**Kick-off: holder for small watch movements**

Watch repairers need both hands free when they change a cell, turn screws, oil or fit hands on an uncased movement. We want one adjustable bench holder, tightened by hand, to replace a drawer of single-size ones.

**The work**
- Round movements of 5½ to 10½ lignes (12.4 to 23.7 mm), held by the main plate's rim, about 1.1 mm thick.
- All sizes are held dial down. The hand post, up to 1.5 mm across, may hang 2.5 mm below the dial side.
- From 6½ lignes (14.7 mm) up, they are also held dial up, with as much as 1 mm of bridges and cell standing proud of the plate.
- A 1 mm stem leaves the rim. The crown must pull and turn while the movement is held.

**Use**
- Grip on the rim is 5 to 15 N, and the setting stays when the hand lets go.
- Under that grip the holding faces lean no more than 1°.
- Tools push down on the movement with 10 N.
- Some users will overtighten: take 0.1 N·m from finger and thumb.
- Supports under the movement are level within 0.1 mm.
- The holder comes apart for cleaning without tools.
- It lives on a dry bench, with skin contact and traces of watch oil.

**Size**
At its widest setting, no more than 45 mm long, 30 mm wide and 16 mm high, so that the hands can rest on the bench beside it.

**Business**
We plan 4,000 a year at a works cost of no more than €9. Tooling must pay back within two years. Processes and suppliers are open.

The designer's answer:

**What the rim and the hands ask for**

The plate must be centred, carried from below and gripped lightly on a rim only 1.1 mm thick. Dial up, the movement lies on its bridges, so the gripping wall has to reach past 1 mm of them before it meets the rim. The tool's 10 N should go straight to the bench. The grip acts near the top of the holder and the closing force must act lower down, so the moving side will try to lean.

**Two jaws that stand on their own edges**

A base with a jaw sliding on it is the usual vice, but it adds height and has only one working side. I let two upright jaws stand on the bench on their long edges. Each edge carries a step, so the load goes down through the jaw, and the holder can be turned over to offer a second pair of seats.

One pair of seats does not suit the whole range. A 120° vee for 12.4 to 23.7 mm must be 11.9 mm wide. Behind a 0.9 mm step, that leaves under 0.5 mm of a 3 mm jaw where the smallest plate touches. A 140° vee touches that plate 2.1 mm from the middle, where the stem's notch is. On the 4 mm jaws that overtightening calls for, the 120° vee would leave nearly 1.5 mm. But a single pair must be 1.9 mm deep for work held dial up, and small plates held dial down would then lie 0.8 mm below the edges. So there are two:

- Upper: 120°, 9.5 mm wide, 1.2 mm deep, for plates of 5 to 8¼ lignes.
- Lower: 140°, 10 mm wide, 1.9 mm deep, for 6½ to 11 lignes. With 1 mm of bridges underneath, its wall still covers over 0.8 mm of rim.

A notch 2.5 mm deep in the middle of each edge lets the stem out. It is about 5.6 mm wide at the upper edge and 4.6 mm at the lower.

The jaws are 26 mm long and 14 mm high, with the screw at mid-height. The lower step's floor is then 5.1 mm from the axis, which leaves 3.1 mm above the screw for the hand post.

**A captive screw that drives both ways**

A spring on the screw could open the jaws. Round an M4 screw it would be about 5.1 mm across and cut the room for the hand post to about 2.5 mm, with nothing to spare. It would also push against the fingers while they feel for a light grip. Instead, the screw is held endways in the fixed jaw, by its shoulder outside and an E-clip inside, with 0.2 mm of float. It pulls the sliding jaw in and pushes it out.

The thread is M4 x 0.7. From the smallest to the largest plate the jaw moves 12.7 mm, which is 18 turns; M3 x 0.5 would need over 25. The lead angle is atan(0.7 / (π x 3.51)) = 3.6°, against a friction angle of 9.8° for 60° flanks at a coefficient of 0.15, so the setting stays.

At that friction, 0.1 N·m gives 100 / (0.42 + 0.43) = 118 N, the two terms being the thread's and the shoulder's arms in mm. A 15 N grip needs only about 13 N·mm at the knob, plus the jaw's sliding friction.

**Keeping the sliding jaw upright**

Two 2.5 mm hardened pins, 16 mm apart, are pressed into the fixed jaw. Play on them is 0.03 mm, and up to 0.046 mm at the tolerance limits. If the sliding jaw ran on its own 4 mm thickness, play alone would let it lean 0.66°, bending would add nearly 0.2°, and about 0.01 mm of wear in the zinc would use up the rest. A thicker jaw would need a heavier casting, so I press in brass sleeves that stand out 5 mm and make the bearing nearly 9 mm long. They also form the closing stop, at a gap of 5 mm.

**One die for both jaws**

The cost target decides this. Milling would mean two steps, four flanks and two notches on each of 8,000 jaws a year. One zinc die casts them all, with the vees to size. Both jaws use the same casting, with a 2.5 mm boss on the inner face. On the sliding jaw the boss lengthens the M4 thread to 6.5 mm. On the fixed jaw it is faced down to a 0.5 mm pad for the clip.

The die opens along the jaw's thickness. The rim, boss, notches and step floors get 1° of draft; the gripping faces lie across the pull and need none. Both jaws are drilled and reamed in the same soft jaws, so that their holes match and the seats come out level. Satin chrome over copper and nickel resists skin and oil; the holes are masked.

**Turned and bought pieces**

The knob screw is one piece of free-cutting steel, turned from bar, with a rolled knurl, then blackened and oiled. Heading tools would not pay at 4,000 a year. The sleeves are turned from brass in one chucking, so that foot and bore run true, and nickel plated with the fits masked. The pins (2.5 x 26, to ISO 8734 but in h6 instead of its m6) and the clip (DIN 6799, 3.2) are bought. The fits are made in the holes, with reamers.

**Putting it together**

1. Press the pins into the fixed jaw with retaining compound, until their 0.4 mm lead has passed through.
2. Pass the screw through from outside and push the clip into its groove.
3. Press the sleeves into the sliding jaw, wet likewise, with their feet flush.
4. Start the sleeves on the pins and turn the knob. The sleeves are on by about 2 mm before the thread meets, so it starts straight.

There is no opening stop. The jaw runs off the thread and slides off the pins for cleaning.

**Check against the brief**

- Plates of 5½ to 10½ lignes: met. The flanks take 5 to 11.
- Dial up from 6½ lignes: met, with over 0.8 mm of rim held.
- Hand post: met. The lower seats leave 3.1 mm above the screw. With the smallest plate, the sliding jaw's boss ends 1 mm from the post's axis, so a 1.5 mm post clears it.
- Stem and crown: met for the stem, which lies over the sliding jaw's notch, away from the knob. At 10½ lignes the sliding jaw reaches 2 mm beyond the rim, so the crown must sit farther out than that. On the small movement shown it sits 4 mm out; on large ones this is still to be checked.
- Grip of 5 to 15 N, and holding the setting: met for the setting, with a lead angle of 3.6° under a friction angle of 9.8°. The grip takes about 4 to 13 N·mm plus sliding friction, but only feel keeps it under 15 N, so it must be measured with users.
- Lean: met, about 0.55° at 10½ lignes. Play gives 0.046 / 6.5 = 0.41°, and the pins' bending under 15 N adds about 0.13°.
- Tool push: met. Both jaws stand on the bench under the seats.
- Overtightening: to be tested. On 3 mm jaws the lip behind the smallest plates would be about 1.2 mm thick, and I estimate 215 MPa at its root, against a yield of 220 MPa for the zinc. The 4 mm jaws make it about 2.2 mm, which takes the stress to 215 x (1.2 / 2.2)² = 64 MPa. The sharp corner sees more, so it must hold at 0.1 N·m in a test before the die is made. The lower lip is about as thick, but a plate held dial up can load it 1 mm and more above its floor, and the oiled thread may pull harder than 118 N. Its stress must be worked out first.
- Level supports: to be tested on a flat plate.
- Cleaning without tools: met for the two halves. The screw stays clipped in the fixed jaw.
- Skin and oil: to be tested.
- Size: met, 41 x 26 x 14 mm at the widest setting.
- Cost and payback: not costed. The shared die, the bought pins and clip, and the one-piece screw serve them. Quotes must show the €9 and the two-year payback before the die is ordered.

These weak spots remain:

- Above about 21.7 mm of plate, the pins' ends lie inside the sleeves, and the bearing falls from 8.8 mm to 6.5 mm at 10½ lignes. Longer pins would cure it, but with the smallest plate they already stand 10.6 mm out behind the jaw, where the hand works the crown.
- The main plates of large movements held dial down lie about 0.8 mm below the jaws' edges, because only the deep seats take them.
- Until the lip's corner has held in its test, small plates are to be nipped, not forced. That does not answer the brief's overtightening, so this stays open: if the corner yields, the jaws must be thicker.
- Zinc creeps, so the holder should not be stored forced shut on a plate. Some users may do it, so the lasting set of the lips has to be measured too.

design.py (build123d, millimetres) builds the pieces and their assembly, and ends with product, the parts list, where each made piece names the folder of its shop programs. Its other words: bodies: what moves as one, the first standing still; joins: how the copies of a body hold; joints: a tree, each at 0 in the pose drawn; after: joints that move first; loose: taken away before the rest moves; stops: copies that meet at the end of a range; couples: gears, screws, belts and cables; order: each copy with the way it comes from, and how far; show: about six seconds of the product at work; comes_out: pulls right out; prop: only held or worked on; carries: the load of its use; yearly: how many are made in a year; spec: the ratings, loads, sizes and flows of such a product.

FILE: design.py
"""Reversible screw holder for small watch movements, gripping a quartz movement."""

from math import atan, cos, degrees, pi, radians, sin, tan

from build123d import *


# Jaws: one zinc die casting, machined two ways
JAW_L, JAW_T, JAW_CHAMFER = 26, 4, 0.6
JAW_H = 14  # height
DRAFT = 1  # on the rim, the boss, the steps' floors and in the notches
STEP_W, TOP_STEP_D, TOP_NOTCH_W = 0.9, 1.2, 6
TOP_VEE = (9.5, 30)  # width and flank angle, for plates of 5 to 8 1/4 lignes
BOTTOM_VEE = (10, 20)  # the holder turned over, for plates of 6 1/2 to 11 lignes
BOTTOM_STEP_D, BOTTOM_NOTCH_W = 1.9, 5  # deep enough to reach the rim of a movement that lies dial up
NOTCH_D, NOTCH_FLARE, NOTCH_R = 2.5, 5, 0.6  # room for the stem
SEATS = [(1, TOP_STEP_D, TOP_VEE, TOP_NOTCH_W), (-1, BOTTOM_STEP_D, BOTTOM_VEE, BOTTOM_NOTCH_W)]
MOUTH = 0.1  # chamfer where each hole enters
BOSS_D, BOSS_H, BOSS_R = 8, 2.5, 0.4  # lengthens the sliding jaw's thread
PAD_H = 0.5  # the fixed jaw's boss, faced down for the clip to bear on

# Guides
ROD_SPACING, ROD_D, ROD_L, ROD_R = 16, 2.5, 26, 0.2  # dowel pin ISO 8734, h6
ROD_LEAD, ROD_LEAD_ANGLE = 0.4, 15  # passes right through the jaw, so that the whole seat grips
ROD_SEAT_D, BORE_D = 2.48, 2.53  # reamed to suit the pin as sold
SLEEVE_D, SLEEVE_L, SLEEVE_CHAMFER = 4, 5, 0.15
FOOT_D, FOOT_PRESS = 5, 0.02  # the sleeve's foot is thick, so that pressing closes its bore by only 0.01
GUIDES = [(-ROD_SPACING / 2, 0), (ROD_SPACING / 2, 0)]

# Knob screw, M4 x 0.7
THREAD_D, PITCH, SHANK_L, TIP_CHAMFER = 4, 0.7, 26, 0.5
CREST_D = THREAD_D - 0.04  # the whole profile lies this much under size, within class 6g
THREAD_TURNS = 28  # enough to close the jaws fully
THREAD_L, THREAD_DEPTH, THREAD_FLAT = THREAD_TURNS * PITCH, 0.61 * PITCH, PITCH / 6
NECK_D, NECK_L = 7, 4
KNOB_D, KNOB_L, KNOB_CHAMFER = 8, 8, 0.5
KNURL_STARTS, KNURL_LEAD, KNURL_DEPTH, KNURL_FLAT = 36, 32, 0.3, 0.1  # rolled diamond knurl
SCREW_HOLE_D = 4.2
RELIEF_D, RELIEF_W = 3.7, 0.5  # undercut that lets the shoulder bear flat
CLIP_D, CLIP_T, GROOVE_D, GROOVE_W = 7, 0.6, 3.2, 0.65  # E-clip DIN 6799 3.2
GROOVE_Z = -JAW_T - PAD_H - 0.15  # from the neck's shoulder, with end float

# The work: a quartz movement of 6 3/4 lignes, dial side at z = 0, stem toward -x
MOVEMENT_D, MOVEMENT_TURN = 15.3, 12
PLATE_H, BOARD_H, MOVEMENT_H = 1.1, 1.6, 2.2  # heights
COVER_D, COVER_LEFT, COVER_RIGHT = 15, -6.3, 6.1
STRIPE_W, STRIPE_DEPTH = 1.75, 0.08
SEAM = 0.1
CELL_AT, CELL_D, CELL_H = (2.9, -2.9), 6.8, 1.65  # SR616SW
CONTACT_FROM, CONTACT_ARC = 218, 32
COIL_R, COIL_W, COIL_FROM, COIL_ARC = 6.3, 1.5, 32, 52
BRIDGE = [(-3.4, 3.5), (-3.4, 5), (-2, 5), (-1.5, 4.3), (0.6, 3.7), (1.1, 4.2), (2.1, 3.9), (2.2, 2.4), (3.4, 2),
          (3.3, -0.8), (1.1, -0.8), (0.3, 0), (-1.7, 0.4), (-2.2, 2.9)]
COVER = [(COVER_LEFT, 8), (COVER_LEFT, -8), (0.9, -8), (0.9, -6), (0.1, -4.7), (COVER_RIGHT, -2), (COVER_RIGHT, 8)]
BOARD = [(-6.2, 2.9), (-6.2, -3), (-2, -6), (-0.3, -6), (-1, -0.2), (-2, 0.5), (-2.7, 2.9)]  # outline
RIM_FROM, RIM_SLOT = -1.4, [(6.4, 0), (6.8, 1.3), (6.4, 3.3)]
LONG_WINDOW = [(-3.7, 0.2), (-3, 0.4)]  # its middle and one end
HEADS = {(-1.3, 6.3): 20, (-5.1, 4.6): 40, (-2.6, 4.2): 10, (5.2, 1): 100, (-5.5, -3.9): 0, (0.1, -6.4): 40}  # place: slot angle
HEAD_D, HEAD_H = 1.4, 0.4
JEWELS, JEWEL_D, JEWEL_H, STEADY_PIN = [(1.4, 3.3), (-0.1, 1.8)], 0.8, 0.3, (2.6, 1.3)
PADS, PAD_D, WINDOW_D = [(-3.3, 2.2), (-1, -5.1), (-2.9, 0.5)], 0.6, 1.1
SETTING_PINS = [(-4.4, 0), (-5.9, 1.5), (-1.6, 0.2)]
DIAL_HOLES, DIAL_HOLE_D = [(-3.1, 6.4), (1.6, -6.9)], 0.5
DIAL_SINK_W, SCREW_SINK_D = 1.4, 1.8
SWITCH_W, SWITCH_TURN = 0.3, 20  # gilt spring across the long window
STEM_Z, STEM_D, STEM_L, STEM_PIVOT_D, STEM_OUT = 0.9, 0.9, 3.3, 0.7, 11.7
CROWN_D, CROWN_L, CROWN_FACETS, STONE_D, STONE_H = 4.2, 3, 7, 2.4, 0.4
CROWN = [(0, 0), (1.6, 0), (CROWN_D / 2, 0.4), (CROWN_D / 2, 2.1), (1.7, 2.5), (1.7, 2.7), (1.4, CROWN_L), (0, CROWN_L)]

# The jaws stand where the four flanks of the top vees touch the plate's rim
GAP = 2 * ((MOVEMENT_D - TOP_VEE[0] * sin(radians(TOP_VEE[1]))) / 2 / cos(radians(TOP_VEE[1])) - STEP_W)
AXIS_Z = JAW_H / 2 - STEP_W * tan(radians(DRAFT))
SEAT_Z = AXIS_Z + JAW_H / 2 - TOP_STEP_D + (MOVEMENT_D - GAP) / 2 * tan(radians(DRAFT))
CLOSED = SLEEVE_L - GAP
OPEN = SHANK_L - JAW_T + BOSS_H - TIP_CHAMFER - 3 - GAP  # 3 mm of thread is still engaged
LEAD = PITCH / 360
BASE = (Align.CENTER, Align.CENTER, Align.MIN)
TOP = (Align.CENTER, Align.CENTER, Align.MAX)


def step_line(vee):
    """The gripping face from end to end, as (along the jaw, in from its inner face)."""
    width, angle = vee
    apex = STEP_W + width / 2 * tan(radians(angle))
    return [(-JAW_L / 2, STEP_W), (-width / 2, STEP_W), (0, apex), (width / 2, STEP_W), (JAW_L / 2, STEP_W)]


def jaw_blank():
    """Inner face on z = 0, length along x, top edge toward +y."""
    with BuildPart() as blank:
        with BuildSketch():
            Rectangle(JAW_L, JAW_H)
        extrude(amount=JAW_T, taper=DRAFT)
        chamfer(blank.edges().filter_by_position(Axis.Z, JAW_T / 4, JAW_T), JAW_CHAMFER)
        for side, _, _, width in SEATS:
            with BuildSketch() as notch:
                with Locations((0, side * JAW_H / 2)):
                    Trapezoid(width, 2 * NOTCH_D, 90 - NOTCH_FLARE, rotation=90 + side * 90)
                fillet(notch.vertices(), NOTCH_R)
            extrude(amount=JAW_T, taper=-DRAFT, mode=Mode.SUBTRACT)
    return blank.part


def jaw_casting():
    """A step with a vee seat along each long edge, and the boss on the inner face."""
    with BuildPart() as jaw:
        add(jaw_blank())
        for side, depth, vee, _ in SEATS:
            with BuildSketch(Plane.XZ.offset(side * (depth - JAW_H / 2)).rotated((-side * DRAFT, 0, 0))):
                Polygon((JAW_L / 2, 0), *step_line(vee)[::-1], (-JAW_L / 2, 0), align=None)
            extrude(amount=depth, dir=(0, side, 0), mode=Mode.SUBTRACT)
        Cone(BOSS_D / 2 - BOSS_H * tan(radians(DRAFT)), BOSS_D / 2, BOSS_H, align=TOP)
        fillet(jaw.edges(Select.LAST).filter_by(GeomType.CIRCLE).sort_by(Axis.Z)[-1], BOSS_R)
    return jaw.part


def bored_jaw(guide_d, centre_d, boss_h):
    with BuildPart() as jaw:
        add(jaw_casting())
        split(bisect_by=Plane.XY.offset(-boss_h))
        for places, d in ((GUIDES, guide_d), ([(0, 0, boss_h)], centre_d)):
            with Locations(Rot(180, 0, 0)), Locations(*places):
                CounterSinkHole(d / 2, d / 2 + MOUTH, counter_sink_angle=90)
    return jaw.part


def make_fixed_jaw():
    return bored_jaw(ROD_SEAT_D, SCREW_HOLE_D, PAD_H)


def make_sliding_jaw():
    return bored_jaw(FOOT_D, THREAD_D, BOSS_H)


def make_guide_rod():
    """The lead begins at z = 0."""
    with BuildPart() as rod:
        Cylinder(ROD_D / 2, ROD_L - ROD_LEAD, align=TOP)
        fillet(rod.edges().sort_by(Axis.Z)[0], ROD_R)
        Cone(ROD_D / 2, ROD_D / 2 - ROD_LEAD * tan(radians(ROD_LEAD_ANGLE)), ROD_LEAD, align=BASE)
    return rod.part


def make_guide_sleeve():
    """The foot begins at z = 0."""
    with BuildPart() as sleeve:
        Cylinder(SLEEVE_D / 2, SLEEVE_L, align=TOP)
        Cylinder((FOOT_D + FOOT_PRESS) / 2, JAW_T, align=BASE)
        levels = sleeve.edges().filter_by(GeomType.CIRCLE).group_by(Axis.Z)
        chamfer(levels[0] + levels[-1], SLEEVE_CHAMFER)
        with Locations(Plane.XY.offset(JAW_T), Plane.YX.offset(SLEEVE_L)):
            CounterSinkHole(BORE_D / 2, BORE_D / 2 + MOUTH, counter_sink_angle=90)
    return sleeve.part


def knurled_knob():
    """Rows of diamonds, each row half a tooth on from the last, trimmed by the chamfers."""
    root, rise = KNOB_D / 2 - KNURL_DEPTH, KNURL_LEAD / KNURL_STARTS / 2
    helix, sunk, rows = atan(2 * pi * root / KNURL_LEAD), KNURL_FLAT / 4, int(KNOB_L / 2 / rise) - 1
    half = rise - KNURL_FLAT / 2 + sunk
    with BuildPart() as diamond:
        with BuildSketch():
            Polygon((half, 0), (0, half * tan(helix)), (-half, 0), (0, -half * tan(helix)), align=None)
        extrude(amount=KNURL_DEPTH + sunk, taper=degrees(atan(sin(helix))))
    with BuildPart() as blank:
        Cylinder(KNOB_D / 2 + sunk, KNOB_L)
        chamfer(blank.edges().filter_by(GeomType.CIRCLE), KNOB_CHAMFER + sunk)
    with BuildPart() as knob:
        Cylinder(root, KNOB_L + 1)
        with Locations([Rot(0, 0, 180 / KNURL_STARTS * row) * Pos(0, 0, rise * row) for row in range(-rows, rows + 1)]):
            with PolarLocations(root - sunk, KNURL_STARTS):
                add(diamond.part, rotation=(0, 90, 0))
        add(blank.part, mode=Mode.INTERSECT)
    return knob.part


def thread_groove():
    """One turn of the 60 degree groove, from z = 0."""
    root, mouth = CREST_D / 2 - THREAD_DEPTH, THREAD_FLAT / 2 + (THREAD_DEPTH + 0.05) * tan(radians(30))
    with BuildPart() as groove:
        with BuildLine() as path:
            Helix(PITCH, PITCH, root)
        with BuildSketch(Plane.XZ):
            Polygon((root, THREAD_FLAT / 2), (root, -THREAD_FLAT / 2), (CREST_D / 2 + 0.05, -mouth), (CREST_D / 2 + 0.05, mouth), align=None)
        sweep(path=path.line, is_frenet=True)
    return groove.part


def make_knob_screw():
    """The neck's shoulder is at z = 0."""
    with BuildPart() as screw:
        Cylinder(CREST_D / 2, SHANK_L, align=TOP)
        chamfer(screw.edges().sort_by(Axis.Z)[0], TIP_CHAMFER)
        Cylinder(THREAD_D / 2, SHANK_L - THREAD_L - PITCH, align=TOP)
        with Locations([(0, 0, PITCH * turn - SHANK_L) for turn in range(-1, THREAD_TURNS)]):
            add(thread_groove(), mode=Mode.SUBTRACT)
        for z, d, width in ((GROOVE_Z, GROOVE_D, GROOVE_W), (0, RELIEF_D, RELIEF_W)):
            with BuildSketch(Plane.XY.offset(z)):
                Circle(THREAD_D)
                Circle(d / 2, mode=Mode.SUBTRACT)
            extrude(amount=-width, mode=Mode.SUBTRACT)
        Cylinder(NECK_D / 2, NECK_L, align=BASE)
        with Locations((0, 0, NECK_L + KNOB_L / 2)):
            add(knurled_knob())
    return screw.part


def make_clip():
    with BuildPart() as clip:
        with BuildSketch():
            Circle(CLIP_D / 2)
            Circle(GROOVE_D / 2, mode=Mode.SUBTRACT)
            Rectangle(0.85 * GROOVE_D, CLIP_D, align=(Align.CENTER, Align.MAX), mode=Mode.SUBTRACT)
        extrude(amount=CLIP_T)
    return clip.part


# The movement is only held and comes finished; its train, motor and chip are inside it


def bridge_outline():
    with BuildSketch() as outline:
        with BuildLine():
            FilletPolyline(*BRIDGE, radius=0.6, close=True)
        make_face()
    return outline.sketch


def cell_and_coil_room():
    with BuildSketch() as room:
        with BuildLine():
            CenterArc((0, 0), COIL_R + COIL_W / 2, COIL_FROM - 2, COIL_ARC + 4)
        trace(line_width=2 * (COIL_W + SEAM))
        with Locations(CELL_AT):
            Circle(CELL_D / 2 + SEAM)
    return room.sketch


def make_main_plate():
    with BuildPart() as plate:
        Cylinder(MOVEMENT_D / 2, PLATE_H, align=BASE)
        with BuildSketch(Plane.XY.offset(PLATE_H)):  # raised rim beside the cover, with a curved slot
            with Locations((COVER_RIGHT + SEAM, RIM_FROM)):
                Rectangle(COVER_D, COVER_D, align=Align.MIN)
            Circle(COVER_D / 2, mode=Mode.INTERSECT)
            with BuildLine():
                ThreePointArc(*RIM_SLOT)
                Line(RIM_SLOT[-1], RIM_SLOT[0])
            make_face(mode=Mode.SUBTRACT)
        extrude(amount=MOVEMENT_H - HEAD_H - PLATE_H)
        with BuildSketch(Plane.XY.offset(MOVEMENT_H - CELL_H)):
            add(cell_and_coil_room())
        extrude(amount=CELL_H, mode=Mode.SUBTRACT)
        with BuildSketch():  # the rim is open under the coil
            add(cell_and_coil_room().faces().sort_by(Axis.Y)[-1])
            with Locations(*DIAL_HOLES):
                Circle(DIAL_HOLE_D / 2)
        extrude(amount=PLATE_H, mode=Mode.SUBTRACT)
        with Locations((*DIAL_HOLES[1], PLATE_H)):
            Box(DIAL_SINK_W, 2 * DIAL_SINK_W, 2 * SEAM, mode=Mode.SUBTRACT)
        with Locations((COVER_LEFT, 0, STEM_Z)):
            Cylinder(STEM_PIVOT_D / 2, 2, rotation=(0, -90, 0), align=BASE, mode=Mode.SUBTRACT)
    return plate.part


def make_board():
    with BuildPart() as board:
        with BuildSketch(Plane.XY.offset(PLATE_H)):
            Polygon(*BOARD, align=None)
            with Locations(CELL_AT):
                Circle(CELL_D / 2 + 2 * SEAM, mode=Mode.SUBTRACT)
        extrude(amount=BOARD_H - PLATE_H)
    return board.part


def make_cover():
    with BuildPart() as cover:
        with BuildSketch(Plane.XY.offset(PLATE_H)):
            Polygon(*COVER, align=None)
            Circle(COVER_D / 2, mode=Mode.INTERSECT)
            add(offset(bridge_outline(), SEAM, mode=Mode.PRIVATE), mode=Mode.SUBTRACT)
            add(cell_and_coil_room(), mode=Mode.SUBTRACT)
            with Locations(*PADS[:2], SETTING_PINS[1]):
                Circle(WINDOW_D / 2, mode=Mode.SUBTRACT)
            with Locations(DIAL_HOLES[0]):
                SlotCenterPoint((0, 0.5), (0, 0), WINDOW_D, mode=Mode.SUBTRACT)
            with Locations(SETTING_PINS[2]):
                Circle(PAD_D / 2 + SEAM, mode=Mode.SUBTRACT)
            SlotCenterPoint(*LONG_WINDOW, HEAD_D, mode=Mode.SUBTRACT)
        extrude(amount=MOVEMENT_H - PLATE_H)
        add([make_board(), stripes()], mode=Mode.SUBTRACT)
        with Locations(Plane.XY.offset(MOVEMENT_H)), Locations(*HEADS):
            Hole(HEAD_D / 2 + SEAM, HEAD_H)
    return cover.part


def stripes():
    """Shallow ground bands across the cover and the bridge."""
    with BuildPart() as bands:
        with BuildSketch(Plane.XZ):
            with Locations((-0.2, MOVEMENT_H)), GridLocations(STRIPE_W, 0, 8, 1):
                Polygon((0, 0), (0, -STRIPE_DEPTH), (STRIPE_W, 0), (STRIPE_W, 1), (0, 1), align=None)
        extrude(amount=COVER_D / 2, both=True)
    return Pos(-STRIPE_W / 2, 0) * bands.part


def make_bridge():
    with BuildPart() as bridge:
        with BuildSketch(Plane.XY.offset(PLATE_H)):
            add(bridge_outline())
            add(cell_and_coil_room(), mode=Mode.SUBTRACT)
        extrude(amount=MOVEMENT_H - PLATE_H)
        add([make_board(), stripes()], mode=Mode.SUBTRACT)
        with Locations(Plane.XY.offset(MOVEMENT_H)):
            with Locations(*HEADS):
                Hole(SCREW_SINK_D / 2, HEAD_H)
            with Locations(*JEWELS, STEADY_PIN):
                CounterSinkHole(JEWEL_D / 2, WINDOW_D / 2, HEAD_H, counter_sink_angle=90)
    return bridge.part


def make_coil():
    with BuildPart() as coil:
        with BuildSketch(Plane.XZ.rotated((0, 0, COIL_FROM))):
            with Locations((COIL_R, MOVEMENT_H / 2)):
                RectangleRounded(COIL_W, MOVEMENT_H - 2 * SEAM, 0.5)
        revolve(revolution_arc=COIL_ARC)
        with BuildSketch(Plane.XZ.rotated((0, 0, COIL_FROM - 2))):  # its core
            with Locations((COIL_R, PLATE_H)):
                Rectangle(COIL_W / 2, COIL_W / 2)
        revolve(revolution_arc=COIL_ARC + 4)
    return coil.part


def make_cell():
    with BuildPart() as cell:
        Cylinder(CELL_D / 2, CELL_H, align=BASE)
        fillet(cell.edges().filter_by(GeomType.CIRCLE), 0.25)
    return cell.part


def make_cell_contact():
    with BuildPart() as contact:
        with BuildSketch(Plane.XZ.rotated((0, 0, CONTACT_FROM))):
            with Locations((CELL_D / 2, 0)):
                Rectangle(SEAM, CELL_H, align=Align.MIN)
        revolve(revolution_arc=CONTACT_ARC)
    return contact.part


def make_switch_spring():
    with BuildPart() as spring:
        Box(SWITCH_W, HEAD_D - 2 * SEAM, SEAM, align=BASE)
    return spring.part


def make_screw_head():
    with BuildPart() as head:
        Cylinder(HEAD_D / 2, HEAD_H, align=BASE)
        chamfer(head.edges().sort_by(Axis.Z)[-1], 0.1)
        with Locations((0, 0, HEAD_H)):
            Box(HEAD_D, 0.2, HEAD_H, mode=Mode.SUBTRACT)
    return head.part


def eyelet(d, h):
    """A jewel, pad or pin with a dimple in its middle."""
    with BuildPart() as disc:
        Cylinder(d / 2, h, align=BASE)
        with Locations((0, 0, h)):
            Hole(d / 6, h / 2)
    return disc.part


def make_stem():
    """Along z, from the movement's centre."""
    with BuildPart() as stem:
        with Locations((0, 0, -COVER_LEFT)):
            Cylinder(STEM_PIVOT_D / 2, STEM_OUT + COVER_LEFT, align=BASE)
        with Locations((0, 0, MOVEMENT_D / 2)):
            Cylinder(STEM_D / 2, STEM_L, align=BASE)
        with Locations(stem.faces().filter_by(Plane.XY).sort_by(Axis.Z)[-2]):
            Cylinder(STEM_D / 2 + SEAM, 2 * SEAM, align=BASE)
    return stem.part


def make_crown():
    with BuildPart() as crown:
        with BuildSketch(Plane.XZ):
            Polygon(*CROWN, align=None)
        revolve()
        with BuildSketch():
            RegularPolygon(CROWN_D / 2 + SEAM / 2, CROWN_FACETS)
        extrude(amount=CROWN_L, mode=Mode.INTERSECT)
    return crown.part


def make_stone():
    with BuildPart() as stone:
        with BuildSketch(Plane.XZ):
            with BuildLine():
                Polyline((0, STONE_H), (0, 0), (STONE_D / 2, 0))
                TangentArc((0, STONE_H), (STONE_D / 2, 0), tangent=(1, 0))
            make_face()
        revolve()
    return stone.part


if __name__ == "__main__":
    fixed = Plane((GAP / 2, 0, AXIS_Z), x_dir=(0, 1, 0), z_dir=(1, 0, 0)).location
    sliding = Plane((-GAP / 2, 0, AXIS_Z), x_dir=(0, -1, 0), z_dir=(-1, 0, 0)).location
    shoulder = fixed * Pos(0, 0, JAW_T)
    work = Pos(0, 0, SEAT_Z) * Rot(0, 0, MOVEMENT_TURN)
    sunk = work * Pos(0, 0, MOVEMENT_H - HEAD_H)
    on_board = work * Pos(0, 0, BOARD_H)
    cell_seat = work * Pos(*CELL_AT, MOVEMENT_H - CELL_H)
    stem_axis = work * Pos(0, 0, STEM_Z) * Rot(0, -90, 0)
    rod, sleeve, head = make_guide_rod(), make_guide_sleeve(), make_screw_head()
    jewel, pad, pin = eyelet(JEWEL_D, JEWEL_H), eyelet(PAD_D, SEAM), eyelet(PAD_D, JEWEL_H)
    assembly = Compound(children=[
        fixed * make_fixed_jaw(),  # Fixed jaw-1
        sliding * make_sliding_jaw(),  # Sliding jaw-1
        *[shoulder * Pos(*at) * rod for at in GUIDES],  # Guide rod
        *[sliding * Pos(*at) * sleeve for at in GUIDES],  # Guide sleeve
        shoulder * make_knob_screw(),  # Knob screw-1
        shoulder * Pos(0, 0, GROOVE_Z - CLIP_T) * make_clip(),  # Clip-1
        work * make_main_plate(),  # Movement plate-1
        work * make_board(),  # Movement board-1
        work * make_cover(),  # Movement cover-1
        work * make_bridge(),  # Movement bridge-1
        work * make_coil(),  # Movement coil-1
        cell_seat * make_cell(),  # Movement cell-1
        cell_seat * make_cell_contact(),  # Movement contact-1
        on_board * Pos(*LONG_WINDOW[0]) * Rot(0, 0, SWITCH_TURN) * make_switch_spring(),  # Movement spring-1
        *[sunk * Pos(*at) * Rot(0, 0, turn) * head for at, turn in HEADS.items()],  # Movement screw
        *[sunk * Pos(*at) * jewel for at in JEWELS],  # Movement jewel
        *[on_board * Pos(*at) * pad for at in PADS],  # Movement pad
        *[place * pin for place in [sunk * Pos(*STEADY_PIN)] + [on_board * Pos(*at) for at in SETTING_PINS]],  # Movement pin
        stem_axis * make_stem(),  # Movement stem-1
        stem_axis * Pos(0, 0, STEM_OUT) * make_crown(),  # Movement crown-1
        stem_axis * Pos(0, 0, STEM_OUT + CROWN_L) * make_stone(),  # Movement stone-1
    ])

# What shows of the held movement: count, material, finish.
MOVEMENT = {
    "plate": (1, "brass", "nickel"), "board": (1, "FR4", "#0d4a44 plastic"), "cover": (1, "brass", "nickel"),
    "bridge": (1, "brass", "nickel"), "coil": (1, "copper", "#e8560a paint"), "cell": (1, "steel", "stainless steel"),
    "contact": (1, "phosphor bronze", "gold"), "spring": (1, "phosphor bronze", "gold"), "screw": (len(HEADS), "steel", "chrome"),
    "jewel": (len(JEWELS), "glass", "#7a1445 plastic"), "pad": (len(PADS), "copper", "gold"),
    "pin": (len(SETTING_PINS) + 1, "steel", "chrome"), "stem": (1, "steel", "stainless steel"),
    "crown": (1, "stainless steel", "chrome"), "stone": (1, "glass", "#22388f plastic")}
MOVEMENT_COPIES = [f"Movement {name}-{k + 1}" for name, (count, *_) in MOVEMENT.items() for k in range(count)]

SLIDER = ["Sliding jaw-1", "Guide sleeve-1", "Guide sleeve-2"]

product = {
    "name": "Watch movement holder",
    "yearly": 4000,

    "pieces": {
        "Fixed jaw": {"folder": "fixed_jaw", "material": "zinc", "finish": "satin chrome"},
        "Sliding jaw": {"folder": "sliding_jaw", "material": "zinc", "finish": "satin chrome",
                        "threads": [{"male": False, "d": THREAD_D, "pitch": PITCH, "from": [0, 0, -BOSS_H], "to": [0, 0, JAW_T]}]},
        "Guide rod": {"bought": "hardened dowel pin 2.5 h6 x 26, stainless steel, ISO 8734", "material": "hardened stainless steel, 52 HRC",
                      "finish": "stainless steel"},
        "Guide sleeve": {"folder": "guide_sleeve", "material": "brass C360", "finish": "nickel"},
        "Knob screw": {"folder": "knob_screw", "material": "free-cutting steel 11SMnPb30", "finish": "blackened steel",
                       "threads": [{"male": True, "d": THREAD_D, "pitch": PITCH, "from": [0, 0, -SHANK_L], "to": [0, 0, THREAD_L - SHANK_L]}]},
        "Clip": {"bought": "DIN6799 3.2"},
        **{f"Movement {name}": {"bought": "quartz watch movement, 6 3/4 lignes", "prop": True, "material": material, "finish": finish}
           for name, (_, material, finish) in MOVEMENT.items()},
    },
    "bodies": {"frame": ["Fixed jaw-1", "Guide rod-1", "Guide rod-2"], "screw": ["Knob screw-1", "Clip-1"],
               "slider": SLIDER, "movement": MOVEMENT_COPIES},
    # rods and sleeves are pressed in wet with retaining compound, which keeps its hold as the zinc creeps
    "joins": [*[[f"Guide rod-{k}", "Fixed jaw-1", "press"] for k in (1, 2)],
              *[[f"Guide sleeve-{k}", "Sliding jaw-1", "press"] for k in (1, 2)]],
    "joints": [
        {"name": "knob", "type": "hinge", "on": "frame", "moves": "screw", "at": [GAP / 2, 0, AXIS_Z], "axis": [1, 0, 0],
         "range": [CLOSED / LEAD, OPEN / LEAD]},  # the thread locks itself and keeps the setting
        {"name": "jaw", "type": "slide", "on": "frame", "moves": "slider", "at": [-GAP / 2, 0, AXIS_Z], "axis": [-1, 0, 0],
         "range": [CLOSED, OPEN], "comes_out": True},  # no opening stop: turned further, the jaw runs off the thread
        {"name": "lift", "type": "slide", "on": "frame", "moves": "movement", "at": [0, 0, SEAT_Z], "axis": [0, 0, 1],
         "range": [0, 10], "after": {"knob": 360}, "loose": True},  # clamped in the vees, loose only once the knob is slackened
    ],
    "couples": [{"follows": "jaw", "drive": "knob", "ratio": LEAD, "between": ["Sliding jaw-1", "Knob screw-1"]}],
    "stops": [{"joint": "jaw", "at": CLOSED, "between": ["Guide sleeve-1", "Fixed jaw-1"]}],
    "order": [
        {"put": ["Fixed jaw-1"]},
        {"put": ["Guide rod-1", "Guide rod-2"], "from": [-1, 0, 0], "travel": JAW_T + 1},
        {"put": ["Knob screw-1"], "from": [1, 0, 0], "travel": SHANK_L + 1},
        {"put": ["Clip-1"], "from": [0, 0, 1], "travel": JAW_H},
        {"group": "slider", "steps": [{"put": SLIDER[:1]}, {"put": SLIDER[1:], "from": [1, 0, 0], "travel": JAW_T + 1}]},
        {"put": ["@slider"], "from": [-1, 0, 0], "travel": ROD_L},  # drawn on by turning the knob
        {"put": MOVEMENT_COPIES, "from": [0, 0, 1], "travel": 10},
    ],
    "show": [{"move": {"knob": 360}, "seconds": 0.7}, {"move": {"lift": 8}, "seconds": 0.7},
             {"move": {"knob": 3600}, "seconds": 1.2}, {"move": {"knob": -2520}, "seconds": 1.8},
             {"move": {"knob": 360}, "seconds": 1}, {"move": {"lift": 0}, "seconds": 0.7}, {"move": {"knob": 0}, "seconds": 0.7}],
    "carries": [{"on": ["Fixed jaw-1", "Sliding jaw-1"], "newtons": 10}],  # a tool's push on the movement
    "spec": {"size": [SHANK_L + NECK_L + KNOB_L, JAW_L, None],
             "loads": [{"joint": "knob", "newton_metres": 0.1}],  # all that finger and thumb give on the knob
             "work": [{"drive": "knob", "by": "finger", "out": "jaw", "travel": OPEN - CLOSED, "newtons": 15}]},
}
